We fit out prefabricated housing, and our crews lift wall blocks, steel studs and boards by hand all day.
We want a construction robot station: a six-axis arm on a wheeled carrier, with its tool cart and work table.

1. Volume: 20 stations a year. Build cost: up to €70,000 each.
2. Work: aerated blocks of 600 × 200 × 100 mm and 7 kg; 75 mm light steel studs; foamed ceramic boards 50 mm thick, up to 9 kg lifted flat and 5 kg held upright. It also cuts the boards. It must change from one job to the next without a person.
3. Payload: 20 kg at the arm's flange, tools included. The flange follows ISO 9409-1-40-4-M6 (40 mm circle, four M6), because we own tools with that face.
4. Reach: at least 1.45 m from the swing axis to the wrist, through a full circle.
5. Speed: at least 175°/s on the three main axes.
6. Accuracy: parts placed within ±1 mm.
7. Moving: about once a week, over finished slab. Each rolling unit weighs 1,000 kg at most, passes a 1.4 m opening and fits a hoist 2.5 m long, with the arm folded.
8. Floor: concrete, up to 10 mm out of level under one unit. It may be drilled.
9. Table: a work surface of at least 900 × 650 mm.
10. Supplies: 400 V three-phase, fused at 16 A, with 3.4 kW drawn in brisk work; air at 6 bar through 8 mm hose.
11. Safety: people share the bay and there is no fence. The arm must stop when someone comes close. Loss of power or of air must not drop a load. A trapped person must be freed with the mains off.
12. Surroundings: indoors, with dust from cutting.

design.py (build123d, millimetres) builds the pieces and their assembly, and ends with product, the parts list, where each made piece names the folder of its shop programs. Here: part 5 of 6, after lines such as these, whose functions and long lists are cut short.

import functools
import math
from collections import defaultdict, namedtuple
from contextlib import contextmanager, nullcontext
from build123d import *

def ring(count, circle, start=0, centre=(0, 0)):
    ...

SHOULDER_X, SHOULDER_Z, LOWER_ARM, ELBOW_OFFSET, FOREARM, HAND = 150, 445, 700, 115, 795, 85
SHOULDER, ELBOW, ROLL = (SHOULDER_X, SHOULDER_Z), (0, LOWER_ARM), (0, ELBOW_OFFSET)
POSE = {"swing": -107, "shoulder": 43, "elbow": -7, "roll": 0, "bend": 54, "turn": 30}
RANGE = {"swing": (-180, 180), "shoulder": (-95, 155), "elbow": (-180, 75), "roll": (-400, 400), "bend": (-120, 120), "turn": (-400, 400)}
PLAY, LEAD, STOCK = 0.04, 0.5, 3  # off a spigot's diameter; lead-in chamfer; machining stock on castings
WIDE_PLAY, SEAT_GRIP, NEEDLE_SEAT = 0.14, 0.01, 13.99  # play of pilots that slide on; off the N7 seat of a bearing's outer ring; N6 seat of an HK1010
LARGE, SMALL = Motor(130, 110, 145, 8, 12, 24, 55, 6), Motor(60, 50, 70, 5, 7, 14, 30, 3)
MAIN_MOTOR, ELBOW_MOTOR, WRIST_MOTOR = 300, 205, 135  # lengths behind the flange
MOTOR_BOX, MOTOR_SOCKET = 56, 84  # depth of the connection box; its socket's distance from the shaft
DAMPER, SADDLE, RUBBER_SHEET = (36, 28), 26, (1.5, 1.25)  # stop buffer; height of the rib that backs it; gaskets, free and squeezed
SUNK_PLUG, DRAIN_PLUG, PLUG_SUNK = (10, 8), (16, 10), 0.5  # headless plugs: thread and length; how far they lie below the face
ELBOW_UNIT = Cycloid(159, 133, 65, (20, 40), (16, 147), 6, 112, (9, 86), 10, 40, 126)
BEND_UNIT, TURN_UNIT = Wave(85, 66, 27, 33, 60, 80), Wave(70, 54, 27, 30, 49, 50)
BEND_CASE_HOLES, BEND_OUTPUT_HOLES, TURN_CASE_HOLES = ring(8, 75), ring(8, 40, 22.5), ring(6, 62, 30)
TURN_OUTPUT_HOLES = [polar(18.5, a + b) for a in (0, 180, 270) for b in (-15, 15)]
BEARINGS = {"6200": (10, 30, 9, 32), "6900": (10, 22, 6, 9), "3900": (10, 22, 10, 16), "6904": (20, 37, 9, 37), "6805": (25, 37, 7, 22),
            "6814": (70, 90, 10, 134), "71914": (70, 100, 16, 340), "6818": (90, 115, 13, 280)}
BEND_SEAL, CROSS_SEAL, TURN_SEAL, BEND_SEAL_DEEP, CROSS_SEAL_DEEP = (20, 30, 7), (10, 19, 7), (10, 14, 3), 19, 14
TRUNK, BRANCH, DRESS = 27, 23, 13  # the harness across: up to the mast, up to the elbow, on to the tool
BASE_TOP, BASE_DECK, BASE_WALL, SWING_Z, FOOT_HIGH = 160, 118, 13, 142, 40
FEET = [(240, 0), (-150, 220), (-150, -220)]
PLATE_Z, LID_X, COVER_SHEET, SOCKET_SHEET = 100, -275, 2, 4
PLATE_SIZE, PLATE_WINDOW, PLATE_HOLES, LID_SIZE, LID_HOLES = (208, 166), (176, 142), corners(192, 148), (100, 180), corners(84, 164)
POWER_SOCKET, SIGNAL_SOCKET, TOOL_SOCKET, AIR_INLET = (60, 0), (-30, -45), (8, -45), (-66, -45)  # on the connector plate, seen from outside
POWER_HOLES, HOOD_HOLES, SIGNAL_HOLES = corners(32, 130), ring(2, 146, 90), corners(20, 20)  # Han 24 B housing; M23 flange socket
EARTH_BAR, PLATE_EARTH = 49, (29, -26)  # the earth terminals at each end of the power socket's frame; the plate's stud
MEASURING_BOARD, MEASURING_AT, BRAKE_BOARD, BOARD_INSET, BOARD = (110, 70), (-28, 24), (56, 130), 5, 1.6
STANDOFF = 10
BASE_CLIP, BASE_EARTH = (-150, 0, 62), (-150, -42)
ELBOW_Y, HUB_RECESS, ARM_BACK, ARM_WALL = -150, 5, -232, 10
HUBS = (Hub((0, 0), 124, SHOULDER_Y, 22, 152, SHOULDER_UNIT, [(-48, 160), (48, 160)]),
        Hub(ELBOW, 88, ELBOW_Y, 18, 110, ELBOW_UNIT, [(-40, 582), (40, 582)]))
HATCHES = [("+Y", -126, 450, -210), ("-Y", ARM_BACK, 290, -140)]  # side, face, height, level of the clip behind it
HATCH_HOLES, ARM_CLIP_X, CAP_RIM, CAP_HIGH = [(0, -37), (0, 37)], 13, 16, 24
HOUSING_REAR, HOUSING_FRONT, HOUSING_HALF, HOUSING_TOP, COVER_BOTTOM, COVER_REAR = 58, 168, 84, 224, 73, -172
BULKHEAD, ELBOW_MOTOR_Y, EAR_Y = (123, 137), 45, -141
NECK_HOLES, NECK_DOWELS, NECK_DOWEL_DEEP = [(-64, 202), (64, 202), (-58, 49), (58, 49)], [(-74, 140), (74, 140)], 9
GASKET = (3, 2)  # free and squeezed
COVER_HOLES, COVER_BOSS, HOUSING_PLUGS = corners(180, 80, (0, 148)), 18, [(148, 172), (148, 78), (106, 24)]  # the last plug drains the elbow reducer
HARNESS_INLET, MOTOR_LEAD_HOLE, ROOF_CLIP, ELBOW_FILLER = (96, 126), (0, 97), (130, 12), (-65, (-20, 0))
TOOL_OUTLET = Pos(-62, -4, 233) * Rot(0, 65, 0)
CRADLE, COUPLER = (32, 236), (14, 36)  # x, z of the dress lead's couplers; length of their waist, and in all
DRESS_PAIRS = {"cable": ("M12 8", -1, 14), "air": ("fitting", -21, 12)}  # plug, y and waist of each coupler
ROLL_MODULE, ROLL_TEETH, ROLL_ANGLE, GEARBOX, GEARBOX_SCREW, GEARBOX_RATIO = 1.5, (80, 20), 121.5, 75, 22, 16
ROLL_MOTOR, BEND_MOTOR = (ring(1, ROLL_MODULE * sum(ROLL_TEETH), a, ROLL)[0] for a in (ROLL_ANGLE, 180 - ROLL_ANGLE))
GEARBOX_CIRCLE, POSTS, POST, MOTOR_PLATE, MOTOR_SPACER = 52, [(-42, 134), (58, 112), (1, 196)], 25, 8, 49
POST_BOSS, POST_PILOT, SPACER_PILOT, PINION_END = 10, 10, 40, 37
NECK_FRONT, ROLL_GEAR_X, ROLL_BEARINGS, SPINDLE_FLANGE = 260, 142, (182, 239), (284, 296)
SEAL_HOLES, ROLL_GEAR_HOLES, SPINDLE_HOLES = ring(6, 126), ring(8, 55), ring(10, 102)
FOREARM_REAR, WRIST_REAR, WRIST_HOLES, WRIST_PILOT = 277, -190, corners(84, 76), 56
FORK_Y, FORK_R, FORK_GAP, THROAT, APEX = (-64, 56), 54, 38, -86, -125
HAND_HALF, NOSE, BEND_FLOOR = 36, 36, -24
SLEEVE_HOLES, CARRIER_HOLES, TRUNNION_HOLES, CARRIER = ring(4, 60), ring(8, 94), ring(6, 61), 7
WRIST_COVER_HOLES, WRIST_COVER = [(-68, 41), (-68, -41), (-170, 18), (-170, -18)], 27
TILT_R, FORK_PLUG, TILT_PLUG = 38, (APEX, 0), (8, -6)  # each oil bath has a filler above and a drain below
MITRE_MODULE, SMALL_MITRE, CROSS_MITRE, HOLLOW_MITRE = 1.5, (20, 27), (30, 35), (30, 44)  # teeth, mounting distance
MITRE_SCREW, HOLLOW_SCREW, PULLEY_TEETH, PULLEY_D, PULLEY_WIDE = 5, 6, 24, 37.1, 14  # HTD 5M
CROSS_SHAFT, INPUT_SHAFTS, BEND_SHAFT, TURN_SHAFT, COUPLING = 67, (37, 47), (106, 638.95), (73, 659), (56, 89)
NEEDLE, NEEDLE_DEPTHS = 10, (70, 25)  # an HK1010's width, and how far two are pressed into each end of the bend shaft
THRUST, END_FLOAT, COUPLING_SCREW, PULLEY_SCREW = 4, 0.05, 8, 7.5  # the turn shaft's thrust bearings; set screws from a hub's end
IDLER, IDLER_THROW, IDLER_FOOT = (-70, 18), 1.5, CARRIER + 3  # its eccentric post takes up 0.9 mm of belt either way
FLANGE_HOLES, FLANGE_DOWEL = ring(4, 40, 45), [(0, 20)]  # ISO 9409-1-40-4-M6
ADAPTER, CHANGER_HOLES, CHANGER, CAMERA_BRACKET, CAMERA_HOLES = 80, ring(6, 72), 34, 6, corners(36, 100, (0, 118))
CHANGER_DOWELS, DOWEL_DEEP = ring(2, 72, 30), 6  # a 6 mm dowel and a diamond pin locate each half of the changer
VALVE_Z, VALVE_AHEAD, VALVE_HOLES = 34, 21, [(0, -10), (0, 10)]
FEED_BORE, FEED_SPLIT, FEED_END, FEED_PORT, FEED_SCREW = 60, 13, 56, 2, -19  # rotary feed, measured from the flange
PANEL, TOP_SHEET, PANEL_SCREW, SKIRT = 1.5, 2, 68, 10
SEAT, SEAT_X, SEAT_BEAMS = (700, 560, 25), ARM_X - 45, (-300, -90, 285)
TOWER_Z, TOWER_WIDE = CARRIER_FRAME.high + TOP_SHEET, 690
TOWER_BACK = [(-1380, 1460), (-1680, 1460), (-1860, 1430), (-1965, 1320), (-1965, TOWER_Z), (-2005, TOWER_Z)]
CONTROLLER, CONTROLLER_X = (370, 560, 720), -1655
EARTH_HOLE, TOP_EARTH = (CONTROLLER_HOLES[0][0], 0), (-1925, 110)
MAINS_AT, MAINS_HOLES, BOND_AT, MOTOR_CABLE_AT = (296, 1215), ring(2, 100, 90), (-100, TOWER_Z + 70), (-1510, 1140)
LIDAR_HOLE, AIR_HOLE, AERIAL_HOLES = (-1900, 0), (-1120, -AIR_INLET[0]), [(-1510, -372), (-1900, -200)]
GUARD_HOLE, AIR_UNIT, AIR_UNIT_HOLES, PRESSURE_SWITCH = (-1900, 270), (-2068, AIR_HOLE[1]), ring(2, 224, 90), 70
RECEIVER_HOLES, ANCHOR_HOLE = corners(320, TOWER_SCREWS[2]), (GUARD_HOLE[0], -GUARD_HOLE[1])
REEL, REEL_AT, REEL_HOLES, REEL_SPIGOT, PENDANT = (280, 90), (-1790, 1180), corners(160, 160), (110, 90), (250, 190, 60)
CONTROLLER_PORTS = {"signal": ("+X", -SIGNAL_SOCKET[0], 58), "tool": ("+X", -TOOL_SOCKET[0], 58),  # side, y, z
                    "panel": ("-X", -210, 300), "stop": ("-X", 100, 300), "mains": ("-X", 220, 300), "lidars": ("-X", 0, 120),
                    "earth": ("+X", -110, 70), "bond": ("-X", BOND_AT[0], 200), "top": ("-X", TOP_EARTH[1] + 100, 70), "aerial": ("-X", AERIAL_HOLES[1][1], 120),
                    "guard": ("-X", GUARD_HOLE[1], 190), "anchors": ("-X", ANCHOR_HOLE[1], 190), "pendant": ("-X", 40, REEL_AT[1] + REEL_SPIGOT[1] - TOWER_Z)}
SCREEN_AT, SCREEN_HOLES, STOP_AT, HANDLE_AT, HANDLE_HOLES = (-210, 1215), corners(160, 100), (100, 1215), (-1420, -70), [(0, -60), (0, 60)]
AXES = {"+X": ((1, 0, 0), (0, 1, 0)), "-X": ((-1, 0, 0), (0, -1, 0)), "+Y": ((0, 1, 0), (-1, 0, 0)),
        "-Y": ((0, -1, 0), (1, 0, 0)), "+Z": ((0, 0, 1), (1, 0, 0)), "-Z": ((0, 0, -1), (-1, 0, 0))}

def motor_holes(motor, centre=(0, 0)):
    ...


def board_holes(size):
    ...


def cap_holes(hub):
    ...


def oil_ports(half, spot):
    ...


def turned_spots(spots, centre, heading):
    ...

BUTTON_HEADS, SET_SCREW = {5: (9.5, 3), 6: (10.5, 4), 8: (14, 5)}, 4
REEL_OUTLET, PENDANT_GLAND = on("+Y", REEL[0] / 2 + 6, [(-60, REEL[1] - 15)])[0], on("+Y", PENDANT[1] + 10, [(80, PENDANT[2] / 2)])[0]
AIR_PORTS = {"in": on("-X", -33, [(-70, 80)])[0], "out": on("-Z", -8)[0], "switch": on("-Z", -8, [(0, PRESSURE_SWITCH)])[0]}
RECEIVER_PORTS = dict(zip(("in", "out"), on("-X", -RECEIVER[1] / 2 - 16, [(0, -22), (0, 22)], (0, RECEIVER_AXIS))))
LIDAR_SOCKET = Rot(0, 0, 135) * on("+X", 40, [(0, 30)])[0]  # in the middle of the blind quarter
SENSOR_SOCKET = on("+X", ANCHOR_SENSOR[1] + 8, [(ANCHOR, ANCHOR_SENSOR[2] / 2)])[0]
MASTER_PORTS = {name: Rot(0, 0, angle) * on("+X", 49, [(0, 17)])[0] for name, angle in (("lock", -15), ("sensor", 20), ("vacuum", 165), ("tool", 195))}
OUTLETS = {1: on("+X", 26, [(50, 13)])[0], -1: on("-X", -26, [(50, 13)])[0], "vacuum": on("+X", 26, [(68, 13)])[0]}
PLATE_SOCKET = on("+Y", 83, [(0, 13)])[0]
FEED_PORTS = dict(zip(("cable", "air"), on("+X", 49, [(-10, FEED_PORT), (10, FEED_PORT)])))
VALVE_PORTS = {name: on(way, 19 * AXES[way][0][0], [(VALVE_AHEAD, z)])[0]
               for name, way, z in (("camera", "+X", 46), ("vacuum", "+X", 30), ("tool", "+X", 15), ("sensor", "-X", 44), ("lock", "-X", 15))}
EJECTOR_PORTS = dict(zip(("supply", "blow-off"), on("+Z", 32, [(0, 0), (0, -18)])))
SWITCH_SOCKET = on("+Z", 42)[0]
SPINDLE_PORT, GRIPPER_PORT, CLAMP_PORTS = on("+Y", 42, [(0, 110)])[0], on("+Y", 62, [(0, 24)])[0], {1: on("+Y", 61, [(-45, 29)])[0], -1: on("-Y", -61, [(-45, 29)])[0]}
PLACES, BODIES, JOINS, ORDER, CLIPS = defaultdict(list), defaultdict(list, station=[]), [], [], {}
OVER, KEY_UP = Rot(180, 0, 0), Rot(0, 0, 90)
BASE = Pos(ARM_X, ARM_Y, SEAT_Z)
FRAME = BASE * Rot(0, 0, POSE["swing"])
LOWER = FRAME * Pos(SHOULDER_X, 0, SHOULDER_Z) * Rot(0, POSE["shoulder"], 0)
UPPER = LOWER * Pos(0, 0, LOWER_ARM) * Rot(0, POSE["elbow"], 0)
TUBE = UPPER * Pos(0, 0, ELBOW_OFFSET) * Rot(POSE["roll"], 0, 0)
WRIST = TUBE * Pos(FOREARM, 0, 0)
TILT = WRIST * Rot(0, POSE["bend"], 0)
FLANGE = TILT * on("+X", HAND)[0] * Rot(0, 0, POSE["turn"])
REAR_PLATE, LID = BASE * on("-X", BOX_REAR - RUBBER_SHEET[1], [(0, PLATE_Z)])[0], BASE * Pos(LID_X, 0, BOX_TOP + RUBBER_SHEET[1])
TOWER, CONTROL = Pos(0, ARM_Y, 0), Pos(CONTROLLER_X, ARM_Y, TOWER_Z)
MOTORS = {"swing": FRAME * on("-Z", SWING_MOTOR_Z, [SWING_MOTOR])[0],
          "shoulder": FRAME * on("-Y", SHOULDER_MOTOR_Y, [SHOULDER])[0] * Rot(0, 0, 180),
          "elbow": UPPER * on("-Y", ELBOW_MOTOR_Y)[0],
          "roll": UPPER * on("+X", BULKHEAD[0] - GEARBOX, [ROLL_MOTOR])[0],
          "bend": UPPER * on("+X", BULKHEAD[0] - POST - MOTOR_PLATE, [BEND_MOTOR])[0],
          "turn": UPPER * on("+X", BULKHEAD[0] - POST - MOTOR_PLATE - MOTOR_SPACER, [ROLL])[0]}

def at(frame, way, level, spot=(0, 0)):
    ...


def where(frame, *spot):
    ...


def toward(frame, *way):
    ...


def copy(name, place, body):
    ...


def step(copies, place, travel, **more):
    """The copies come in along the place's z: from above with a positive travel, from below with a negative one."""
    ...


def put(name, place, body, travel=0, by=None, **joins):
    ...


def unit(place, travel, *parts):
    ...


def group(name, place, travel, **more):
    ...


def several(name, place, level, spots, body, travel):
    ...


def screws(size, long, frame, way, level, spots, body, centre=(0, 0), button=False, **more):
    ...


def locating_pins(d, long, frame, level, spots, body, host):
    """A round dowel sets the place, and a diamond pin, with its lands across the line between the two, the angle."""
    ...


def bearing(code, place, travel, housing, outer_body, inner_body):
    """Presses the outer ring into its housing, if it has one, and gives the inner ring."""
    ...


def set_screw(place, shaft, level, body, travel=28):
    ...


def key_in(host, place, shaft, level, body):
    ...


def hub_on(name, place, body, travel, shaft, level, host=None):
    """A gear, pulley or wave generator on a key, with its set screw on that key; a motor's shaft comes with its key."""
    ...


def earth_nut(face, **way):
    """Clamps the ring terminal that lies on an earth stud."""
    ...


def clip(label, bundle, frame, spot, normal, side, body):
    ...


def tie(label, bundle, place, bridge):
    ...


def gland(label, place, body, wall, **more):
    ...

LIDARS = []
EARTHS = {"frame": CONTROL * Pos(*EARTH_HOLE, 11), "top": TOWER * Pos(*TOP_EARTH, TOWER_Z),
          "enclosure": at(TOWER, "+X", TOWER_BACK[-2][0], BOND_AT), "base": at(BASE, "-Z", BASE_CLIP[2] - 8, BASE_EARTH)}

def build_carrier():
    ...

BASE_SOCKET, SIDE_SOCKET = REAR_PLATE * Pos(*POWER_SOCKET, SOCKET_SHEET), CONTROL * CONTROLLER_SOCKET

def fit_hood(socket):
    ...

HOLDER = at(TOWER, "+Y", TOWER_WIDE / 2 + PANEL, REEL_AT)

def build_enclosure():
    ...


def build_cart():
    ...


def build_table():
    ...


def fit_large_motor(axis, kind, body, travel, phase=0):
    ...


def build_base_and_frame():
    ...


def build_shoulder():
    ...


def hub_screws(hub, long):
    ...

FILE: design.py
def build_forearm():
    """Roll housing, spindle, forearm and the two shafts within it."""
    def along(x, frame=TUBE):
        return at(frame, "+X", x, ROLL if frame is UPPER else (0, 0))
    wide, apex = BEARINGS["71914"][2], along(FOREARM + APEX) * OVER
    housing = put("Roll housing", UPPER, "elbow")
    JOINS.append([bearing("6805", at(UPPER, "+X", HOUSING_FRONT, ROLL_MOTOR), -15, housing, "elbow", "roll pinion"), "Roll pinion-1", "press"])
    rings = [bearing("71914", along(ROLL_BEARINGS[0]), 90, housing, "elbow", "forearm")]
    put("Outer spacer", along(ROLL_BEARINGS[0] + wide), "elbow", 80)
    put("Inner spacer", along(ROLL_BEARINGS[0] + wide), "forearm", 80)
    rings.append(bearing("71914", along(ROLL_BEARINGS[1]), 30, housing, "elbow", "forearm"))
    carrier = put("Seal carrier", along(NECK_FRONT, UPPER), "elbow", 20)
    screws(5, 20, UPPER, "+X", NECK_FRONT + 9, SEAL_HOLES, "elbow", ROLL)
    put("Roll seal", along(NECK_FRONT + 15, UPPER) * OVER, "elbow", -20, press=carrier)
    with group("forearm tube", along(0), 120):
        tube = put("Forearm", TUBE, "forearm")
        put("Roll spindle", along(0), "forearm", -30, press=rings)
        screws(6, 25, TUBE, "-X", SPINDLE_FLANGE[0], SPINDLE_HOLES, "forearm")
    gear = put("Roll gear", along(ROLL_GEAR_X), "forearm", -30)
    screws(5, 30, TUBE, "-X", ROLL_GEAR_X + 6, ROLL_GEAR_HOLES, "forearm")
    put("Bend shaft seal", along(ROLL_GEAR_X + BEND_SEAL_DEEP) * OVER, "forearm", 30, press=gear)
    put("Bend shaft seal", along(FOREARM + APEX - HOLLOW_MITRE[1] - BEND_SEAL_DEEP), "forearm", 30, press=tube)
    rear_ring = bearing("6904", along(ROLL_GEAR_X), -20, gear, "forearm", "bend shaft")
    # The front bearing is pressed onto the shaft on the bench. One ram on the shaft's end and both its rings then takes them home, with an anvil behind the rear bearing
    with group("bend shaft", along(0), 540):
        shaft = put("Bend shaft", along(BEND_SHAFT[0]), "bend shaft", press=rear_ring)
        JOINS.append([bearing("6904", apex * Pos(0, 0, HOLLOW_MITRE[1]), -30, tube, "forearm", "bend shaft"), shaft, "press"])
        for name, wide, deep in (*(("Needle bearing", NEEDLE, deep) for deep in NEEDLE_DEPTHS), ("Turn shaft seal", TURN_SEAL[2], TURN_SEAL[2] + 1)):
            put(name, along(BEND_SHAFT[0] + deep - wide), "bend shaft", -deep - 5, press=shaft)
            put(name, along(BEND_SHAFT[1] - deep), "bend shaft", deep + 5, press=shaft)
    hub_on("Hollow mitre gear", apex, "bend shaft", -30, 20, HOLLOW_MITRE[1] - HOLLOW_SCREW, shaft)
    step([copy("Circlip", along(ROLL_GEAR_X - 1.25), "bend shaft")], TUBE, 0, in_place="opened")
    with group("turn shaft", along(0), 590):
        shaft = put("Turn shaft", along(TURN_SHAFT[0]) * KEY_UP, "turn rotor")
        put("Thrust bearing", along(BEND_SHAFT[1] + END_FLOAT), "turn rotor", 25)
        hub_on("Small mitre gear", along(FOREARM + APEX) * KEY_UP * OVER, "turn rotor", -30, 10, SMALL_MITRE[1] - MITRE_SCREW, shaft)


def mitre_cartridge(name, holder, place, apex, gear, sizes, fixed, turning):
    """A mitre gear and a pulley on a sealed shaft in two bearings."""
    teeth, back = sizes
    axis = apex * Rot(0, 0, 180 / teeth)
    with group(name, apex, 70):
        sleeve = put(holder, place, fixed)
        put("Cross shaft seal", apex * Pos(0, 0, back + CROSS_SEAL_DEEP) * OVER, fixed, 20, press=sleeve)
        gear_ring = bearing("6900", apex * Pos(0, 0, back), -15, sleeve, fixed, turning)
        with group(f"{name} shaft", apex, 60):  # the pulley's bearing is pressed onto the shaft first; the anvil then stands behind the gear's bearing
            shaft = put("Cross shaft", axis * Pos(0, 0, back - 17), turning, press=gear_ring)
            JOINS.append([bearing("6900", apex * Pos(0, 0, back + 30), 30, sleeve, fixed, turning), shaft, "press"])
        hub_on(gear, axis, turning, -25, 10, back - MITRE_SCREW, shaft)
        hub_on("Wrist pulley", axis * Pos(0, 0, back + 36), turning, 20, 10, PULLEY_SCREW, shaft)


IDLERS = {}


def build_wrist():
    right, left = at(WRIST, "-Y", FORK_Y[0]), at(WRIST, "+Y", FORK_Y[1])
    fork = put("Wrist fork", WRIST, "forearm")
    nose = at(TILT, "+X", NOSE)
    for place in oil_ports(FORK_R - PLUG_SUNK, FORK_PLUG):
        put("Sunk plug", WRIST * place, "forearm", 15)
    with group("tilt housing", nose, 120):
        put("Tilt housing", TILT, "hand")
        for place in oil_ports(TILT_R - PLUG_SUNK, TILT_PLUG):
            put("Sunk plug", TILT * place, "hand", 15)
    with group("bend unit", right, 50):
        carrier = put("Bend carrier", right, "forearm")
        inner = bearing("3900", right * Pos(0, 0, -3), 15, carrier, "forearm", "bend input")
        shaft = put("Bend input shaft", right * Pos(0, 0, -16), "bend input", 30, press=inner)
        hub_on("Bend wave generator", right * OVER, "bend input", 20, 10, 11, shaft)
        hub_on("Wrist pulley", right * Pos(0, 0, CARRIER), "bend input", 20, 10, PULLEY_SCREW, shaft)
        unit(right, -30, ("Bend reducer case", right * OVER, "forearm"), ("Bend flexspline", at(TILT, "+Y", FORK_Y[0]), "hand"))
        screws(4, 16, right, "+Z", CARRIER, BEND_CASE_HOLES, "forearm")
    screws(4, 16, right, "+Z", CARRIER, CARRIER_HOLES, "forearm")
    screws(5, 16, TILT, "+Y", BEND_FLOOR, BEND_OUTPUT_HOLES, "hand")
    with group("turn unit", nose, 50):
        apex, case = at(TILT, "+X", 0), nose * Pos(0, 0, CARRIER)
        carrier = put("Turn carrier", nose, "hand")
        inner = bearing("3900", apex * Pos(0, 0, SMALL_MITRE[1]), -15, carrier, "hand", "turn input")
        shaft = put("Turn input shaft", apex * Pos(0, 0, SMALL_MITRE[1] - 17), "turn input", 40, press=inner)
        hub_on("Small mitre gear", apex, "turn input", -25, 10, SMALL_MITRE[1] - MITRE_SCREW, shaft)
        hub_on("Turn wave generator", case, "turn input", 25, 10, 9, shaft)
        unit(case, 30, ("Turn reducer case", case, "hand"), ("Turn flexspline", case * Rot(0, 0, POSE["turn"]), "flange"))
    screws(3, 40, case, "+Z", TURN_UNIT.case, TURN_CASE_HOLES, "hand")
    with group("tool flange", FLANGE, 20):  # its pin is pressed in on the bench, so that no force goes through the turn unit
        flange = put("Tool flange", FLANGE, "flange")
        put("Diamond pin 6x12", FLANGE * Pos(*FLANGE_DOWEL[0], -7) * KEY_UP, "flange", 14, press=flange)  # the spigot sets the place, the pin the angle
    screws(4, 12, FLANGE, "+Z", -5, TURN_OUTPUT_HOLES, "flange")
    with group("trunnion and bearing", left, 70):  # the bearing is pressed onto the trunnion on the bench, and into the fork by its outer ring
        mitre_cartridge("trunnion", "Trunnion", at(TILT, "+Y", 0), at(TILT, "+Y", 0), "Small mitre gear", SMALL_MITRE, "hand", "turn stub")
        JOINS.append([bearing("6814", left * Pos(0, 0, -14), -55, fork, "forearm", "hand"), "Trunnion-1", "press"])
    screws(4, 25, TILT, "+Y", 55, TRUNNION_HOLES, "hand")
    for way, level, gear, sizes, body in (("-Y", FORK_Y[0], "Cross mitre gear", CROSS_MITRE, "bend cross"), ("+Y", FORK_Y[1], "Small mitre gear", SMALL_MITRE, "turn cross")):
        face = WRIST * Plane((0, level, 0), (1, 0, 0), AXES[way][0]).location
        mitre_cartridge(body, "Cross sleeve", face * Pos(APEX, 0), at(WRIST, way, 0, (APEX, 0)), gear, sizes, "forearm", body)
        screws(4, 16, face, "+Z", CARRIER, SLEEVE_HOLES, "forearm", (APEX, 0))
        step([copy("Wrist belt", face * Pos(APEX, 0, CARRIER), "forearm")], face, 0, in_place="wound")  # laid slack over the flanges
        idler, high = body.replace("cross", "idler"), IDLER_FOOT + BEARINGS["6200"][2]
        IDLERS[idler] = place = face * Pos(*IDLER)
        with group(idler, face, 30):
            post = put("Idler post", place, "forearm")
            JOINS.append([bearing("6200", place * Pos(0, 0, IDLER_FOOT), 15, None, idler, "forearm"), post, "press"])
        put("Washer M4", place * Pos(IDLER_THROW, 0, high), "forearm", 10)
        screws(4, 30, place, "+Z", high + 0.8, [(IDLER_THROW, 0)], "forearm")
        cover = put("Wrist cover", face, "forearm", 30)
        screws(4, 20, face, "+Z", 12, WRIST_COVER_HOLES, "forearm")
    tie("cheek", DRESS, face * Pos(APEX, 0, WRIST_COVER), cover)


def build_upper_arm():
    def ahead(x, spot=ROLL):
        return at(UPPER, "+X", x, spot)
    plate_x = BULKHEAD[0] - POST - MOTOR_PLATE
    housing = put("Elbow housing", UPPER, "elbow")
    put("Bend shaft seal", ahead(BULKHEAD[1] - BEND_SEAL[2]), "elbow", 50, press=housing)
    locating_pins(6, 16, at(UPPER, "+X", HOUSING_FRONT), -NECK_DOWEL_DEEP, NECK_DOWELS, "elbow", housing)
    gearbox = ahead(BULKHEAD[0], ROLL_MOTOR)
    with group("roll drive", gearbox, -110):
        output = gearbox * Rot(0, 0, ROLL_ANGLE + 180 + 180 / ROLL_TEETH[1])
        unit(gearbox, 0, ("Roll gearbox", gearbox, "elbow"), ("Roll gearbox output", output, "roll pinion"), ("Roll gearbox input", gearbox, "roll rotor"))
        unit(gearbox, -40, ("Wrist motor", MOTORS["roll"], "elbow"), ("Wrist rotor", MOTORS["roll"], "roll rotor"))
        set_screw(MOTORS["roll"], SMALL.shaft, GEARBOX_SCREW, "roll rotor")
        screws(5, 16, MOTORS["roll"], "-Z", -SMALL.flange, motor_holes(SMALL), "elbow")
        put("Roll pinion", output * Pos(0, 0, PINION_END) * OVER, "roll pinion", -40)
        put("Roll washer", output * Pos(0, 0, PINION_END), "roll pinion", 10)
        screws(5, 12, output, "+Z", PINION_END + 2, [(0, 0)], "roll pinion")
    screws(5, 20, UPPER, "+X", BULKHEAD[1] - 3, ring(4, GEARBOX_CIRCLE), "elbow", ROLL_MOTOR)
    with group("forearm", ahead(0), 100):
        build_forearm()
    screws(8, 30, UPPER, "+X", HOUSING_FRONT + 14, NECK_HOLES, "elbow")
    pulleys = BEND_SHAFT[0] + PULLEY_WIDE
    hub_on("Shaft pulley", at(TUBE, "+X", pulleys) * OVER, "bend shaft", 80, 20, PULLEY_SCREW, "Bend shaft-1")
    put("Thrust bearing", ahead(BEND_SHAFT[0] - END_FLOAT - THRUST), "turn rotor", -40)
    step([copy("Small circlip", ahead(BEND_SHAFT[0] - END_FLOAT - THRUST - 1), "turn rotor")], TUBE, 0, in_place="opened")
    coupling, far_screw = at(TUBE, "+X", COUPLING[0]) * KEY_UP, COUPLING[1] - COUPLING[0] - COUPLING_SCREW
    key_in("Turn shaft-1", coupling, 10, far_screw, "turn rotor")
    several("Plate post", ahead(0, (0, 0)), plate_x + MOTOR_PLATE, POSTS, "elbow", -70)
    with group("bend motor", ahead(0), -90):
        put("Motor plate", ahead(plate_x, (0, 0)), "elbow")
        unit(ahead(0), -40, ("Wrist motor", MOTORS["bend"], "elbow"), ("Wrist rotor", MOTORS["bend"], "bend rotor"))
        several("Washer M4", MOTORS["bend"] * OVER, SMALL.flange, motor_holes(SMALL), "elbow", 10)
        screws(4, 16, MOTORS["bend"], "-Z", -SMALL.flange - 0.8, motor_holes(SMALL), "elbow")
        hub_on("Motor pulley", ahead(pulleys, BEND_MOTOR) * OVER, "bend rotor", -20, SMALL.shaft, PULLEY_SCREW)
    step([copy("Elbow belt", ahead(pulleys) * Rot(0, 0, 180 - ROLL_ANGLE) * OVER, "elbow")], UPPER, 0, in_place="wound")  # hooked on with the motor loose
    screws(6, 40, UPPER, "-X", plate_x, POSTS, "elbow")
    put("Motor spacer", MOTORS["turn"], "elbow", -50)
    with group("turn motor", ahead(0), -60):
        unit(ahead(0), 0, ("Wrist motor", MOTORS["turn"], "elbow"), ("Wrist rotor", MOTORS["turn"] * Rot(0, 0, POSE["roll"]) * KEY_UP, "turn rotor"))
        hub_on("Shaft coupling", coupling, "turn rotor", 20, SMALL.shaft, COUPLING_SCREW)
    screws(5, 65, MOTORS["turn"], "-Z", -SMALL.flange, motor_holes(SMALL), "elbow")
    set_screw(coupling, 10, far_screw, "turn rotor", 110)
    put("Access plug", at(UPPER, "+Z", HOUSING_TOP - 0.5, (COUPLING[1] - COUPLING_SCREW, 0)), "elbow", 15)
    put("Oil plug", at(UPPER, "-X", *ELBOW_FILLER), "elbow", 15)
    for spot in HOUSING_PLUGS:
        put("Oil plug", at(UPPER, "+Y", HOUSING_HALF + 1, spot), "elbow", 15)
    clip("roof", DRESS, UPPER, (*ROOF_CLIP, HOUSING_TOP + 1), "+Z", "-Y", "elbow")
    gland("inlet", at(UPPER, "-Y", -HOUSING_HALF - 1, HARNESS_INLET), "elbow", housing)
    with group("wrist", ahead(0), 70):
        build_wrist()
    for spot in WRIST_HOLES:
        screws(8, 30, WRIST, "-X", WRIST_REAR - 14, [spot], "forearm")
    case = at(UPPER, "+Y", ELBOW_Y)
    unit(case, -70, ("Elbow reducer case", case, "elbow"), ("Elbow reducer carrier", at(LOWER, "+Y", ELBOW_Y, ELBOW), "lower arm"))
    screws(ELBOW_UNIT.case_screw, 30, UPPER, "-Y", ELBOW_Y + ELBOW_UNIT.flange[0], ring(*ELBOW_UNIT.case_holes), "elbow")
    fit_large_motor("elbow", "Elbow", "elbow", 230)


def board_cover(name, cover, gasket, place, board, board_place, spots, holes):
    """A cover with its gasket, and a board on four clinch standoffs behind it."""
    thick = SOCKET_SHEET
    with group(name, place, 60):
        plate = put(cover, place, "station")
        JOINS.extend([post, plate, "press"] for post in step([copy("Standoff", place * Pos(u, v, thick) * OVER, "station") for u, v in spots], place, 15))
        if cover == "Connector plate":
            put("Sheet earth stud", at(place, "-Z", thick, PLATE_EARTH), "station", -20, press=plate)
        put(gasket, place * Pos(0, 0, -RUBBER_SHEET[0]), "station", -15, glue=plate)
        put(board, board_place, "station", -30, by=place)
        screws(3, 6, place, "-Z", thick - STANDOFF - BOARD, spots, "station")
        if cover == "Connector plate":
            for socket, spot, size, level, pattern in (("Power socket", POWER_SOCKET, 4, 4, POWER_HOLES), *(("Signal socket", s, 3, 3, SIGNAL_HOLES) for s in (SIGNAL_SOCKET, TOOL_SOCKET))):
                put(socket, place * Pos(*spot, thick), "station", 20)
                screws(size, 2 * size, place, "+Z", thick + level, pattern, "station", spot)
            put("Air union", place * Pos(*AIR_INLET, thick), "station", 25)
            put("Union nut", at(place, "-Z", 0, AIR_INLET), "station", 25)
            earth_nut(at(place, "-Z", 0, PLATE_EARTH))
    screws(5, 12, place, "+Z", thick, holes, "station", button=True)


def close_arm():
    board_cover("connector plate", "Connector plate", "Plate gasket", REAR_PLATE, "Measuring board", REAR_PLATE * Pos(*MEASURING_AT, SOCKET_SHEET - STANDOFF) * Rot(0, 180, 0),
                turned_spots(board_holes(MEASURING_BOARD), MEASURING_AT, 0), PLATE_HOLES)
    board_cover("button lid", "Button lid", "Button membrane", LID, "Brake board", LID * Pos(0, 0, SOCKET_SHEET - STANDOFF - BOARD), board_holes(BRAKE_BOARD), LID_HOLES)
    fit_hood(BASE_SOCKET)
    for way, level, z, _ in HATCHES:
        put("Hatch", at(LOWER, way, level, (0, z)), "lower arm", 20)
        screws(5, 10, at(LOWER, way, level, (0, z)), "+Z", COVER_SHEET, HATCH_HOLES, "lower arm", button=True)
    put("Cover gasket", at(UPPER, "+X", HOUSING_REAR + GASKET[1] - GASKET[0]), "elbow", -240, glue="Elbow housing-1")
    cover = put("Rear cover", UPPER, "elbow", 240, by=at(UPPER, "-X", 0))
    for line, (_, y, _) in DRESS_PAIRS.items():
        put(f"{line.title()} coupler", at(UPPER, "+X", CRADLE[0], (y, CRADLE[1])), "elbow", 20, by=UPPER, snap=cover)
    gland("lead", at(UPPER, "+Y", HOUSING_HALF + 1, MOTOR_LEAD_HOLE), "elbow", cover, after="Lead grommet-1")
    gland("dress", UPPER * TOOL_OUTLET, "elbow", cover, after="Dress grommet-1")
    screws(5, 20, UPPER, "-X", HOUSING_REAR - 10, COVER_HOLES, "elbow")


FEED, BRACKET = at(TILT, "+X", HAND), FLANGE * Pos(0, 0, ADAPTER)
CHANGER_FACE, VALVE = BRACKET * Pos(0, 0, CAMERA_BRACKET), at(FLANGE, "+Y", 41, (0, VALVE_Z))


def fit_changer():
    with group("adapter", FLANGE, 40):
        adapter = put("Tool adapter", FLANGE, "flange")
        unit(FLANGE, -80, ("Feed rotor", FLANGE, "flange"), ("Feed stator", FEED, "hand"))
        put("Set screw", at(FLANGE, "-Y", -(FEED_BORE - WIDE_PLAY) / 2 - SET_SCREW, (0, VALVE_Z)), "flange", 25)
    put("Set screw", at(FEED, "+Y", (TURN_UNIT.outside - PLAY) / 2 + SET_SCREW, (0, FEED_SCREW)), "hand", 20)
    screws(6, 20, FLANGE, "+Z", 12, FLANGE_HOLES, "flange")
    put("Changer valve", VALVE, "flange", 20)
    screws(4, 16, VALVE, "+Z", 10, VALVE_HOLES, "flange")
    locating_pins(6, 20, BRACKET, -DOWEL_DEEP - 2, CHANGER_DOWELS, "flange", adapter)
    with group("camera", FLANGE, 20):
        put("Camera bracket", BRACKET, "flange")
        put("Camera", CHANGER_FACE, "flange", 20)
        screws(5, 12, BRACKET, "-Z", 0, CAMERA_HOLES, "flange")
    put("Changer master", CHANGER_FACE, "flange", 20)
    screws(6, 30, CHANGER_FACE, "+Z", 12, CHANGER_HOLES, "flange")


build_carrier()
with group("arm", BASE, 60):
    build_base_and_frame()
    build_shoulder()
    with group("upper arm", at(UPPER, "+Y", 0), 60):
        build_upper_arm()
    hub_screws(HUBS[1], 35)
    for cap, hub in zip(("Shoulder cap", "Elbow cap"), HUBS):
        put(cap, at(LOWER, "-Y", ARM_BACK, hub.centre), "lower arm", 20)
        screws(5, 12, LOWER, "-Y", ARM_BACK - 4, cap_holes(hub), "lower arm", hub.centre)
    earth_nut(EARTHS["base"])
for foot in FEET:
    put("Foot washer", BASE * Pos(*foot, FOOT_HIGH), "station", 20)
    screws(16, 65, BASE, "+Z", FOOT_HIGH + 3, [foot], "station")
close_arm()
fit_changer()
build_enclosure()
build_cart()
build_table()


# ---------------------------------------------------------------- Wiring

LINK_NETS, BRAKE_NETS = ["+24V", "GND", "TX_P", "TX_N", "RX_P", "RX_N"], ["+24V_RESCUE", "0V_BRAKE", "RELEASE"]
TOOL_NETS = [*LINK_NETS[:2], *(f"TOOL_{net}" for net in LINK_NETS[2:]), "+24V_VALVES", "0V_VALVES"]
MOTOR_AMPS, BRAKE_AMPS = (5.5, 5.5, 2.8, 1.1, 1.1, 1.1), (0.7, 0.7, 0.6, 0.3, 0.3, 0.3)
CORE_COLOURS = ("white", "brown", "green", "yellow", "grey", "pink", "blue", "red")
PHASES = (("U", "black"), ("V", "brown"), ("W", "grey"))
POWER_PINS = [*((f"{phase}{axis}", amps) for axis, amps in enumerate(MOTOR_AMPS, 1) for phase, _ in PHASES), *((net, round(sum(BRAKE_AMPS), 1)) for net in BRAKE_NETS)]
POWER_PIN = {net: str(pin) for pin, (net, _) in enumerate(POWER_PINS, 1)}
INSERT = REAR_PLATE * Pos(*POWER_SOCKET, SOCKET_SHEET - 12) * OVER
EARTH_PINS = [(7 * (k % 4) - 10.5, EARTH_BAR * (-1) ** (k // 4)) for k in range(8)]  # the plate's, the six motors' and the base's


def resolver_nets(axis):
    return ["EXC", "GND", f"SIN{axis}", "MID", f"COS{axis}", "MID"]


def end(unit_copy, by, place, exit_way=None, **more):
    """A plug or terminal whose wires leave along the place's z, or sideways if it is angled."""
    return {"on": unit_copy, "by": by, "at": where(place, 0, 0, 0), "out": toward(place), **({"exit": exit_way} if exit_way else {"row": toward(place, 1, 0, 0)}), **more}


def inline(line, way):
    """One side of a coupler over the elbow, where the dress lead is changed."""
    by, y, _ = DRESS_PAIRS[line]
    return end(f"{line.title()} coupler-1", by, at(UPPER, way, CRADLE[0], (y, CRADLE[1])) * Pos(0, 0, COUPLER[1] / 2))


def solder_cups(socket, place, count):
    return end(socket, "solder", place, pins={str(k): where(place, *spot, 0) for k, spot in enumerate(ring(count, 12), 1)})


def port(name, by, exit_way=None, **more):
    way, y, z = CONTROLLER_PORTS[name]
    return end("Controller-1", by, at(CONTROL, way, AXES[way][0][0] * (CONTROLLER[0] / 2 + 10), (y, z)), exit_way, **more)


def hold(frame, spot, way, **by):
    return {**by, "at": where(frame, *spot), "along": toward(frame, *AXES[way][0])}


def clips(*names):
    return {name: CLIPS[name] for name in names}


def led(frame, *spots):
    return [where(frame, *spot) for spot in spots]


def covered(cover, *via):
    return {"via": list(via), "cover": cover}


def cable(kind, d, start, finish, nets, amps=0.1, first_pin=1):
    return {"kind": kind, "d": d, "from": start, "to": finish,
            "cores": [[net, str(first_pin + k), str(k + 1), "green-yellow" if net == "PE" else CORE_COLOURS[k], amps] for k, net in enumerate(nets)]}


def tool_lines(cable_ends, hose_ends):
    return [cable("4x2x0.25 screened robot cable", 5.3, *cable_ends, TOOL_NETS, 0.4), {"kind": "black PU hose 8x6, torsion-rated robot grade", "d": 8, **dict(zip(("from", "to"), hose_ends))}]


def arm_harness():
    """From the base's sockets up through the swing axis, in and out of the lower arm along its two axes, to the six motors."""
    pins = {pin: (7 * (k % 3) - 7, 7 * (k // 3) - 21) for k, pin in enumerate(POWER_PIN.values())} | {f"PE{k}": spot for k, spot in enumerate(EARTH_PINS) if k}
    ends = {"power": end("Power socket-1", "ferrule", INSERT, pins={pin: where(INSERT, *spot, 0) for pin, spot in pins.items()}),
            "release": {"board": "Brake board-1", "ref": "J1"}, "brakes": {"board": "Brake board-1", "ref": "J2"},
            "main": {"board": "Measuring board-1", "ref": "J2", "keyed": "coding pin"}, "wrist": {"board": "Measuring board-1", "ref": "J3", "keyed": "coding pin"}}
    for axis, motor, long in (("swing", "Main motor-1", MAIN_MOTOR), ("shoulder", "Main motor-2", MAIN_MOTOR), ("elbow", "Elbow motor-1", ELBOW_MOTOR)):
        ends[axis] = end(motor, "M23 12", MOTORS[axis] * Pos(0, MOTOR_SOCKET, MOTOR_BOX - long), keyed="coded insert")
    for k, (axis, way) in enumerate((("roll", "-Z"), ("bend", "-Z"), ("turn", "-Y")), 1):
        ends[axis] = end(f"Wrist motor-{k}", "M17 12", at(MOTORS[axis], "-Z", -WRIST_MOTOR - 10), toward(UPPER, *AXES[way][0]), keyed="coded insert")
    cups = at(REAR_PLATE, "-Z", SOCKET_SHEET - 8, TOOL_SOCKET)
    ends |= {"earth": end("Earth stud-2", "ring M6", at(BASE, "-X", BASE_EARTH[0], (BASE_EARTH[1], BASE_CLIP[2] - 8)), row=[0, 0, -1]),
             "tool": solder_cups("Signal socket-2", cups, len(TOOL_NETS)), "air": end("Air union-1", "fitting", at(REAR_PLATE, "-Z", SOCKET_SHEET - 16, AIR_INLET)),
             **{f"{name} outlet": inline(name, "-X") for name in DRESS_PAIRS}}
    wires = [[net, f"power.{POWER_PIN[net]}", f"release.{k + 1}", f"0.75 mm2 PTFE {colour}", sum(BRAKE_AMPS)] for k, (net, colour) in enumerate(zip(BRAKE_NETS, ("red", "blue", "orange")))]
    wires.append(["PE", "power.PE7", "earth.1", "2.5 mm2 green-yellow"])
    cables = tool_lines(("tool", "cable outlet"), ("air", "air outlet"))
    for k, (axis, amps, brake) in enumerate(zip(POSE, MOTOR_AMPS, BRAKE_AMPS)):
        section, d = ("1 PTFE", 6.5) if k < 2 else ("0.5", 6.2)
        cores = [[f"{phase}{k + 1}", POWER_PIN[f"{phase}{k + 1}"], str(pin), colour, amps] for pin, (phase, colour) in enumerate(PHASES, 1)]
        cables.append({"kind": f"4x{section} screened robot cable 600 V", "d": d, "from": "power", "to": axis, "cores": [*cores, ["PE", f"PE{k + 1}", "4", "green-yellow", 0]]})
        wires += [[net, f"brakes.{2 * k + pin}", f"{axis}.{4 + pin}", f"0.34 mm2 PTFE {colour}", brake] for pin, net, colour in ((1, f"BRAKE{k + 1}", "red"), (2, BRAKE_NETS[1], "blue"))]
        cables.append(cable("6x0.14 screened robot cable", 4.6, "main" if k < 3 else "wrist", axis, resolver_nets(k + 1), 0.05, 1 + 6 * (k % 3)))
        for pin, core in enumerate(cables[-1]["cores"], 7):
            core[2] = str(pin)
    holds = {**clips("base", "mast", "frame", "arm low", "arm high", "inlet", "lead", "dress"),
             "box": hold(BASE, (-205, 0, 54), "+X"), "fork": hold(FRAME, (-14, 122, 440), "-Z"), "room": hold(UPPER, (-40, -54, 104), "-X")}
    # The leads in the base are long enough to draw the connector plate and the lid 100 mm off
    runs = [covered("ties", "power", 235, *led(BASE, (-290, -78, 120), (-262, -60, 62)), "box"), ["release", 235, *led(BASE, (-215, -78, 100)), "box"],
            covered("ties", "brakes", 240, *led(BASE, (-215, 78, 105)), "box"),
            ["main", 215, *led(BASE, (-275, 0, 125)), "box"], ["wrist", 225, *led(BASE, (-275, 60, 125)), "box"], covered("sleeve", "box", 56, "base"),
            # A loose turn round the base's hollow winds and unwinds with the swing, and spares the upright stretch most of the twist
            covered("sleeve", "base", 1150, *led(BASE, (-80, -10, 46), (-24, -37, 45), (33, -64, 41), (94, -77, 34), (153, -59, 25), (188, -9, 17), (183, 53, 15),
                                                 (141, 99, 15), (81, 113, 19), (24, 93, 35), (-9, 49, 65), (-10, 6, 110), (0, -7, 170), (0, 0, 280)), "mast"),
            covered("sleeve", "mast", 240, *led(FRAME, (-14, 48, 552), (-14, 79, 566), (-14, 110, 552)), "fork"),
            covered("sleeve", "fork", 245, *led(FRAME, (-30, 118, 392), (-75, 104, 372), (-122, 90, 394)), "swing"),
            covered("sleeve", "fork", 260, *led(FRAME, (4, 122, 385), (60, 118, 361), (128, 130, 361)), "shoulder"),
            covered("sleeve", "mast", 555, *led(FRAME, (-18, 30, 585), (-32, -14, 620), (-46, -56, 585), (-48, -48, 420), (-50, -56, 320)), "frame"),
            covered("sleeve", "frame", 875, *led(FRAME, (-48, -240, 298), (10, -345, 340), (105, -360, 410), (148, -290, 443)), *led(LOWER, (0, -248, 0), (0, -200, 22), (-4, -165, 100)), "arm low"),
            covered("sleeve", "arm low", 175, "arm high"),
            covered("sleeve", "arm high", 750, *led(LOWER, (-4, -186, 610), (0, -205, 680), (0, -248, 700)), *led(UPPER, (8, -305, 10), (48, -345, 63), (90, -300, 118), (96, -200, 126)), "inlet"),
            ["inlet", 170, *led(UPPER, (84, -56, 118), (55, -48, 108)), "room"],
            ["room", 135, *led(UPPER, (-105, -48, 116)), "roll"], ["room", 135, *led(UPPER, (-120, -50, 110)), "turn"],
            covered("braid", "room", 265, *led(UPPER, (-115, -44, 94), (-138, 0, 92), (-118, 42, 104)), "bend"),
            covered("grey sleeve", "room", 300, *led(UPPER, (-100, -44, 92), (-122, 0, 88), (-100, 40, 92), (-40, 42, 98), (-8, 58, 97)), "lead", 51, "elbow"),
            ["tool", 220, *led(BASE, (-285, -45, 18)), "box"], ["air", 230, *led(BASE, (-305, 86, 30), (-268, 66, 14)), "box"], ["power", 310, "earth"],
            covered("braid", "room", 260, *led(UPPER, (-110, -44, 118), (-138, -14, 150), (-122, -4, 196)), "dress"), ["dress", 39, "cable outlet"], ["dress", 83, "air outlet"]]
    return {"name": "Arm", "after": "Elbow cap-1", "ends": ends, "holds": holds, "runs": runs, "wires": wires, "cables": cables}


def dress_lead():
    """The wear part that winds round the forearm, with a plug and a fitting at each end."""
    ends = {name: inline(name, "+X") for name in DRESS_PAIRS}
    ends |= {f"feed {name}": end("Feed stator-1", by, FEED * FEED_PORTS[name]) for name, (by, *_) in DRESS_PAIRS.items()}
    runs = [["cable", 40.5, "roof"], ["air", 84, "roof"],
            covered("braid", "roof", 860, *led(TUBE, (215, -18, 118), (300, -90, 60), (385, -120, -10), (470, -75, 30), (530, 5, 72), (595, 84, 24)), "cheek"),
            covered("braid", "cheek", 400, *led(WRIST, (-50, 125, -6), (10, 190, -26), (52, 180, -62)), "split"), ["split", 41.5, "feed cable"], ["split", 84, "feed air"]]
    return {"name": "Dress", "after": "Changer master-1", "ends": ends, "holds": {**clips("roof", "cheek"), "split": hold(FEED, (130, -6, FEED_PORT), "-X")},
            "runs": runs, "cables": tool_lines(("cable", "feed cable"), ("air", "feed air"))}


def lead(name, start, finish, kind, d, amps, way=(), holds=None, nets=(), **more):
    """A cable between two units: wired pin to pin with these nets, or ready-made."""
    line = cable(kind, d, "a", "b", nets, amps) if nets else {"kind": kind, "d": d, "from": "a", "to": "b", **({"amps": amps} if amps else {})}
    return {"name": name, "ends": {"a": start, "b": finish}, "holds": holds or {}, "runs": [["a", *way, "b"]], "cables": [line], **more}


def hose(name, d, source, outlet, load, inlet, *way):
    return lead(name, end(source, "fitting", outlet), end(load, "fitting", inlet), f"black PU hose {d}x{max(d - 2, 2.5)}", d, 0, way, **({"after": source} if "plate" in source else {}))


def earth(name, terminal, long, stud, after):
    return {"name": name, "after": after, "ends": {"bar": port(terminal, "ferrule"), "stud": stud}, "runs": [["bar", long, "stud"]], "wires": [["PE", "bar.1", "stud.1", "4 mm2 green-yellow"]]}


def hood(unit_copy, socket, plug):
    return end(unit_copy, "heavy-duty 46", socket * Pos(0, -40, 108), drawn=f"Power plug-{plug}", amps=16)


def motor_cable():
    """Its earth core is on the leading contact of both plugs, which also earths hoods and housings."""
    cores = [[net, POWER_PIN[net], POWER_PIN[net], "black", amps] for net, amps in POWER_PINS] + [["PE", "PE", "PE", "green-yellow", 0]]
    way = led(TOWER, (-1485, 520, 1098), (-1380, 580, 1085), (-1270, 490, 1060), (-1255, 330, 1020), (-1255, 180, 955), (-1250, 10, 885), (-1220, -85, 800))
    return {"name": "Motor cable", "after": "Power plug-2", "ends": {"a": hood("Controller-1", SIDE_SOCKET, 2), "b": hood("Power socket-1", BASE_SOCKET, 1)},
            "runs": [["a", 1245, *way, "b"]], "cables": [{"kind": "25x1.5 screened cable 600 V", "d": 20, "from": "a", "to": "b", "cores": cores}]}


def anchor_harness():
    """The sensors at the four floor anchors."""
    ends = {f"anchor {k}": end(f"Anchor sensor-{k}", "M8 4", place * SENSOR_SOCKET, toward(place, 0, -1, 0)) for k, place in enumerate(PLACES["Anchor sensor"], 1)}
    cables = [cable("4x0.25 PUR cable", 4.8, "a", name, ["+24V", f"ANCHOR{k}_B", "GND", f"ANCHOR{k}_A"], 0.02, 4 * k - 3) for k, name in enumerate(ends, 1)]
    runs = [covered("braid", "a", 225, "fork"), ["fork", 655, "anchors 1", 935, *led(TOWER, *((SEAT_X + offset, ANCHOR_HOLE[1], 540) for offset in SEAT_BEAMS[:2])), "anchors 2"]]
    runs += [[start, long, f"foot {k}", 245, f"anchor {k}"] for k, (start, long) in enumerate((("anchors 2", 1010), ("fork", 920), ("fork", 545), ("anchors 2", 500)), 1)]
    return {"name": "Anchors", "after": "Controller-1", "ends": {"a": port("anchors", "M23 19", [0, 0, -1], keyed="coded insert"), **ends},
            "holds": {"fork": hold(TOWER, (*ANCHOR_HOLE, 630), "-Z"), **clips("anchors 1", "anchors 2", "foot 1", "foot 2", "foot 3", "foot 4")}, "runs": runs, "cables": cables}


def lidar_harness():
    ends = {name: end(f"Lidar-{k}", "M12 8", place * LIDAR_SOCKET) for k, (name, place) in enumerate(zip(("front", "rear", "middle"), LIDARS), 1)}
    cables = [cable("3x2x0.25 screened cable", 5, "a", name, ["+24V", "GND", *(f"{name.upper()}_{net}" for net in LINK_NETS[2:])], 0.2, 1 + 6 * k) for k, name in enumerate(ends)]
    runs = [["a", 155, "fork"], ["fork", 785, *led(TOWER, (-1980, -260, 220), (-2050, -380, 108)), "rear"], ["fork", 975, "beam 1", 220, "beam 2", 390, "beam 3"],
            ["beam 3", 775, *led(TOWER, (-270, 40, 480), (-230, 270, 220), (-150, 380, 108)), "front"], ["beam 3", 680, *led(TOWER, (-250, 20, 480), (-215, 130, 220), (-150, 108, 108)), "middle"]]
    return {"name": "Lidars", "after": "Controller-1", "ends": {"a": port("lidars", "M23 19", [0, 0, -1], keyed="coded insert"), **ends},
            "holds": {"fork": hold(TOWER, (*LIDAR_HOLE, 630), "-Z"), **clips("beam 1", "beam 2", "beam 3")}, "runs": runs, "cables": cables}

def guard_harness():
    """The stop buttons on the carrier's four faces, and the air's pressure switch."""
    buttons = dict(zip(("front", "rear", "left", "right"), PLACES["Stop button"]))
    ends = {name: end(f"Stop button-{k}", "screw", at(place, "-Z", -30)) for k, (name, place) in enumerate(buttons.items(), 1)}
    ends |= {"a": port("guard", "M23 19", [0, 0, -1], keyed="coded insert"), "switch": end("Air unit-1", "M12 4", PLACES["Air unit"][0] * AIR_PORTS["switch"])}
    cables = [cable("4x0.34 cable", 5, "a", name, [f"{name.upper()}_STOP{n}" for n in (11, 12, 21, 22)], 0.02, 1 + 4 * k) for k, name in enumerate(buttons)]
    return {"name": "Guard", "after": "Controller-1", "ends": ends, "holds": {"fork": hold(TOWER, (*GUARD_HOLE, 630), "-Z"), **clips("guard 1", "guard 2")},
            "runs": [covered("braid", "a", 225, "fork"), ["fork", 255, "switch"], ["fork", 880, "rear"], ["fork", 1080, "right"], ["fork", 655, "guard 1"],
                     ["guard 1", 690, *led(TOWER, (SEAT_X + SEAT_BEAMS[0], GUARD_HOLE[1] + 40, 510)), "left"],
                     ["guard 1", 930, *led(TOWER, *((SEAT_X + offset, GUARD_HOLE[1], 530) for offset in SEAT_BEAMS[:2])), "guard 2", 480, "front"]],
            "cables": [*cables, cable("3x0.34 cable", 4.6, "a", "switch", ["+24V", "GND", "AIR_OK"], 0.05, 17)]}


def station_harnesses():
    back, up, down = TOWER_BACK[-2][0] - PANEL, [0, 0, 1], [0, 0, -1]
    cups, plates = at(REAR_PLATE, "-Z", SOCKET_SHEET - 8, SIGNAL_SOCKET), PLACES["Changer plate"]
    air_unit, receiver, ejector, vacuum_switch = (PLACES[name][0] for name in ("Air unit", "Air receiver", "Ejector", "Vacuum switch"))
    return [
        {"name": "Link", "after": "Signal socket-1", "runs": [covered("twisted", "socket", 110, "board")],
         "ends": {"socket": solder_cups("Signal socket-1", cups, len(LINK_NETS)), "board": {"board": "Measuring board-1", "ref": "J1"}},
         "wires": [[net, f"socket.{k}", f"board.{k}", f"0.25 mm2 {colour}", 0.3] for k, (net, colour) in enumerate(zip(LINK_NETS, CORE_COLOURS), 1)]},
        earth("Frame earth", "earth", 150, end("Earth stud-1", "ring M6", at(CONTROL, "-Y", 0, (EARTH_HOLE[0], 11)), row=up), "Earth stud-1"),
        earth("Top earth", "top", 165, end("Sheet earth stud-1", "ring M6", at(TOWER, "+Y", TOP_EARTH[1], (TOP_EARTH[0], TOWER_Z)), row=up), "Earth stud-1"),
        earth("Enclosure earth", "bond", 185, end("Sheet earth stud-3", "ring M6", TOWER * Pos(back + PANEL, *BOND_AT)), "@enclosure"),
        {"name": "Plate earth", "after": "Union nut-1", "runs": [["bar", 65, "stud"]], "wires": [["PE", "bar.1", "stud.1", "2.5 mm2 green-yellow"]],
         "ends": {"bar": end("Power socket-1", "ferrule", INSERT * Pos(*EARTH_PINS[0])),
                  "stud": end("Sheet earth stud-2", "ring M6", at(REAR_PLATE, "-Y", PLATE_EARTH[1], (PLATE_EARTH[0], 0)), row=toward(INSERT))}},
        motor_cable(),
        *(lead(f"{name.title()} cable", port(name, "M23 12", keyed="coded insert"), end(f"Signal socket-{k}", "M23 12", at(REAR_PLATE, "+Z", SOCKET_SHEET + 20, spot), after="@enclosure", keyed="coded insert"),
               f"{len(nets) // 2}x2x0.25 screened cable", 8, 0.4, [358], nets=nets, after="Power plug-1")
          for k, name, spot, nets in ((1, "signal", SIGNAL_SOCKET, LINK_NETS), (2, "tool", TOOL_SOCKET, TOOL_NETS))),
        lead("Air supply", end("Air unit-1", "fitting", air_unit * AIR_PORTS["in"]), {"by": "open", "at": where(TOWER, -2300, 0, 20), "out": up},
             "black PU hose 8x6", 8, 0, [875, *led(TOWER, (-2220, 0, 720), (-2290, 0, 560))], after="@enclosure"),
        lead("Air line", end("Air union-1", "fitting", at(REAR_PLATE, "+Z", SOCKET_SHEET + 14, AIR_INLET)), end("Air receiver-1", "fitting", receiver * RECEIVER_PORTS["out"]),
             "black PU hose 8x6", 8, 0, [190, "air", 445, *led(TOWER, (*AIR_HOLE, 600))], clips("air"), after="Power plug-1"),
        lead("Receiver hose", end("Air unit-1", "fitting", air_unit * AIR_PORTS["out"]), end("Air receiver-1", "fitting", receiver * RECEIVER_PORTS["in"]),
             "black PU hose 8x6", 8, 0, [1280, *led(TOWER, (*AIR_UNIT, 590), (-1600, -60, 360))], after="Controller-1"),
        lead("Vacuum switch lead", end("Changer plate-1", "M8 3", plates[0] * PLATE_SOCKET, toward(plates[0], 1, 0, 0)), end("Vacuum switch-1", "M8 3", vacuum_switch * SWITCH_SOCKET),
             "3x0.14 cable", 3.6, 0.02, [235, *led(plates[0], (85, 98, 10), (118, 100, -40))], nets=["+24V", "GND", "VACUUM_OK"], after="Changer plate-1"),
        lead("Camera lead", end("Changer valve-1", "M8 6", VALVE * VALVE_PORTS["camera"], toward(VALVE)), end("Camera-1", "M8 6", at(CHANGER_FACE, "-X", -32, (100, 20)), toward(VALVE)), "3x2x0.14 screened cable", 4.5, 0.35,
             [115, *led(FLANGE, (-46, 140, 80))]),
        lead("Lock sensor lead", end("Changer valve-1", "M8 4", VALVE * VALVE_PORTS["sensor"]), end("Changer master-1", "lead", CHANGER_FACE * MASTER_PORTS["sensor"]), "4x0.14 cable", 3.9, 0.05,
             [125, *led(FLANGE, (82, 62, 76))], nets=["+24V", "GND", "LOCKED", "VACUUM_OK"]),
        *(hose(name, d, "Changer valve-1", VALVE * VALVE_PORTS[line], "Changer master-1", CHANGER_FACE * MASTER_PORTS[line], long, *led(FLANGE, spot))
          for name, line, d, long, spot in (("Release hose", "lock", 4, 145, (76, 24, 74)), ("Tool air hose", "tool", 6, 150, (-80, 22, 74)), ("Vacuum air hose", "vacuum", 6, 140, (-80, 48, 76)))),
        *(hose(name, d, "Changer plate-1", plates[0] * OUTLETS[outlet], "Ejector-1", ejector * EJECTOR_PORTS[inlet], long, *led(plates[0], *spots))
          for name, d, outlet, inlet, long, spots in (("Ejector hose", 8, "vacuum", "supply", 345, ((105, 52, 12), (135, -40, -40))), ("Blow-off hose", 4, 1, "blow-off", 310, ((90, 34, 10), (112, -42, -40))))),
        hose("Spindle hose", 8, "Changer plate-2", plates[1] * OUTLETS[1], "Cutting spindle-1", PLACES["Cutting spindle"][0] * SPINDLE_PORT, 265, *led(plates[1], (95, 46, 10), (128, 24, -38), (95, 2, -84))),
        *(hose(f"Gripper hose {k}", 4, "Changer plate-3", plates[2] * OUTLETS[side], f"Stud gripper-{k}", PLACES["Stud gripper"][k - 1] * GRIPPER_PORT,
               160, *led(plates[2], (side * 80, 66, -4), (side * 124, 88, -38))) for k, side in ((1, -1), (2, 1))),
        *(hose(f"Clamp hose {k}", 4, "Changer plate-4", plates[3] * OUTLETS[side], f"Block clamp-{k}", PLACES["Block clamp"][k - 1] * CLAMP_PORTS[side],
               150, *led(plates[3], (side * 58, 60, 10), (side * 76, 76, -6), (side * 100, 92, -32))) for k, side in ((1, -1), (2, 1))),
        lead("Aerial lead", end("Aerial-1", "lead", at(PLACES["Aerial"][0], "+X", 30, (0, 26))), port("aerial", "SMA", down), "black coax", 5, 0,
             [1680, *led(TOWER, (-1520, -350, 1470), (-1478, -366, 1364), (-1500, -366, 1015), *((*AERIAL_HOLES[0], z) for z in (700, 630)), (-1700, -290, 500), *((*AERIAL_HOLES[1], z) for z in (610, 700)))], after="Aerial-1"),
        lead("Panel cable", port("panel", "M12 8", up), end("Touch panel-1", "M12 8", at(TOWER, "+X", back + 10, SCREEN_AT), down), "8x0.25 screened cable", 6, 0.5, [245], after="@enclosure"),
        lead("Reel cable", port("pendant", "M17 12", [0, 1, 0]), end("Pendant holder-1", "M17 12", at(HOLDER, "-Z", -10, REEL_SPIGOT)), "6x2x0.25 screened cable", 7, 0.5, [245], after="@enclosure"),
        lead("Pendant cable", end("Pendant holder-1", "lead", HOLDER * REEL_OUTLET), end("Pendant-1", "lead", PLACES["Pendant"][0] * PENDANT_GLAND), "6x2x0.25 screened cable", 7, 0.5,
             [320, *led(HOLDER, (-30, 205, 85), (50, 200, 115))], after="Pendant-1"),
        lead("Stop cable", port("stop", "M12 4", up), end("Stop button-5", "screw", at(TOWER, "+X", back + 30, STOP_AT)), "4x0.5 cable", 5.5, 0.2, [280], after="@enclosure"),
        lead("Feed cable", port("mains", "M23 6", up), end("Main switch-1", "screw", at(TOWER, "+X", back + 14, MAINS_AT)), "5x2.5 cable", 12, 10, [290], after="@enclosure"),
        lead("Mains cable", end("Main switch-1", "screw", at(PLACES["Main switch"][0], "-Y", -89, (0, 40))), {"by": "open", "at": where(TOWER, -2300, MAINS_AT[0], 20), "out": up}, "5x2.5 rubber cable", 14, 10,
             [1245, *led(TOWER, (-2050, MAINS_AT[0], 850), (-2190, MAINS_AT[0], 715), (-2290, MAINS_AT[0], 560))], after="@enclosure"),
    ]


HARNESSES = [arm_harness(), dress_lead(), guard_harness(), anchor_harness(), lidar_harness(), *station_harnesses()]


# ---------------------------------------------------------------- Motion

def hinge(name, fixed, place, moves=None, **more):
    if name in RANGE:
        more["range"] = [end - POSE[name] for end in RANGE[name]]
    return {"name": name, "type": "hinge", "on": fixed, "moves": moves or name, "at": where(place, 0, 0, 0), "axis": toward(place), **more}


def couple(follows, drive, between, ratio=None, **more):
    return {"follows": follows, "drive": drive, "between": between, **({"ratio": ratio} if ratio else {}), **more}
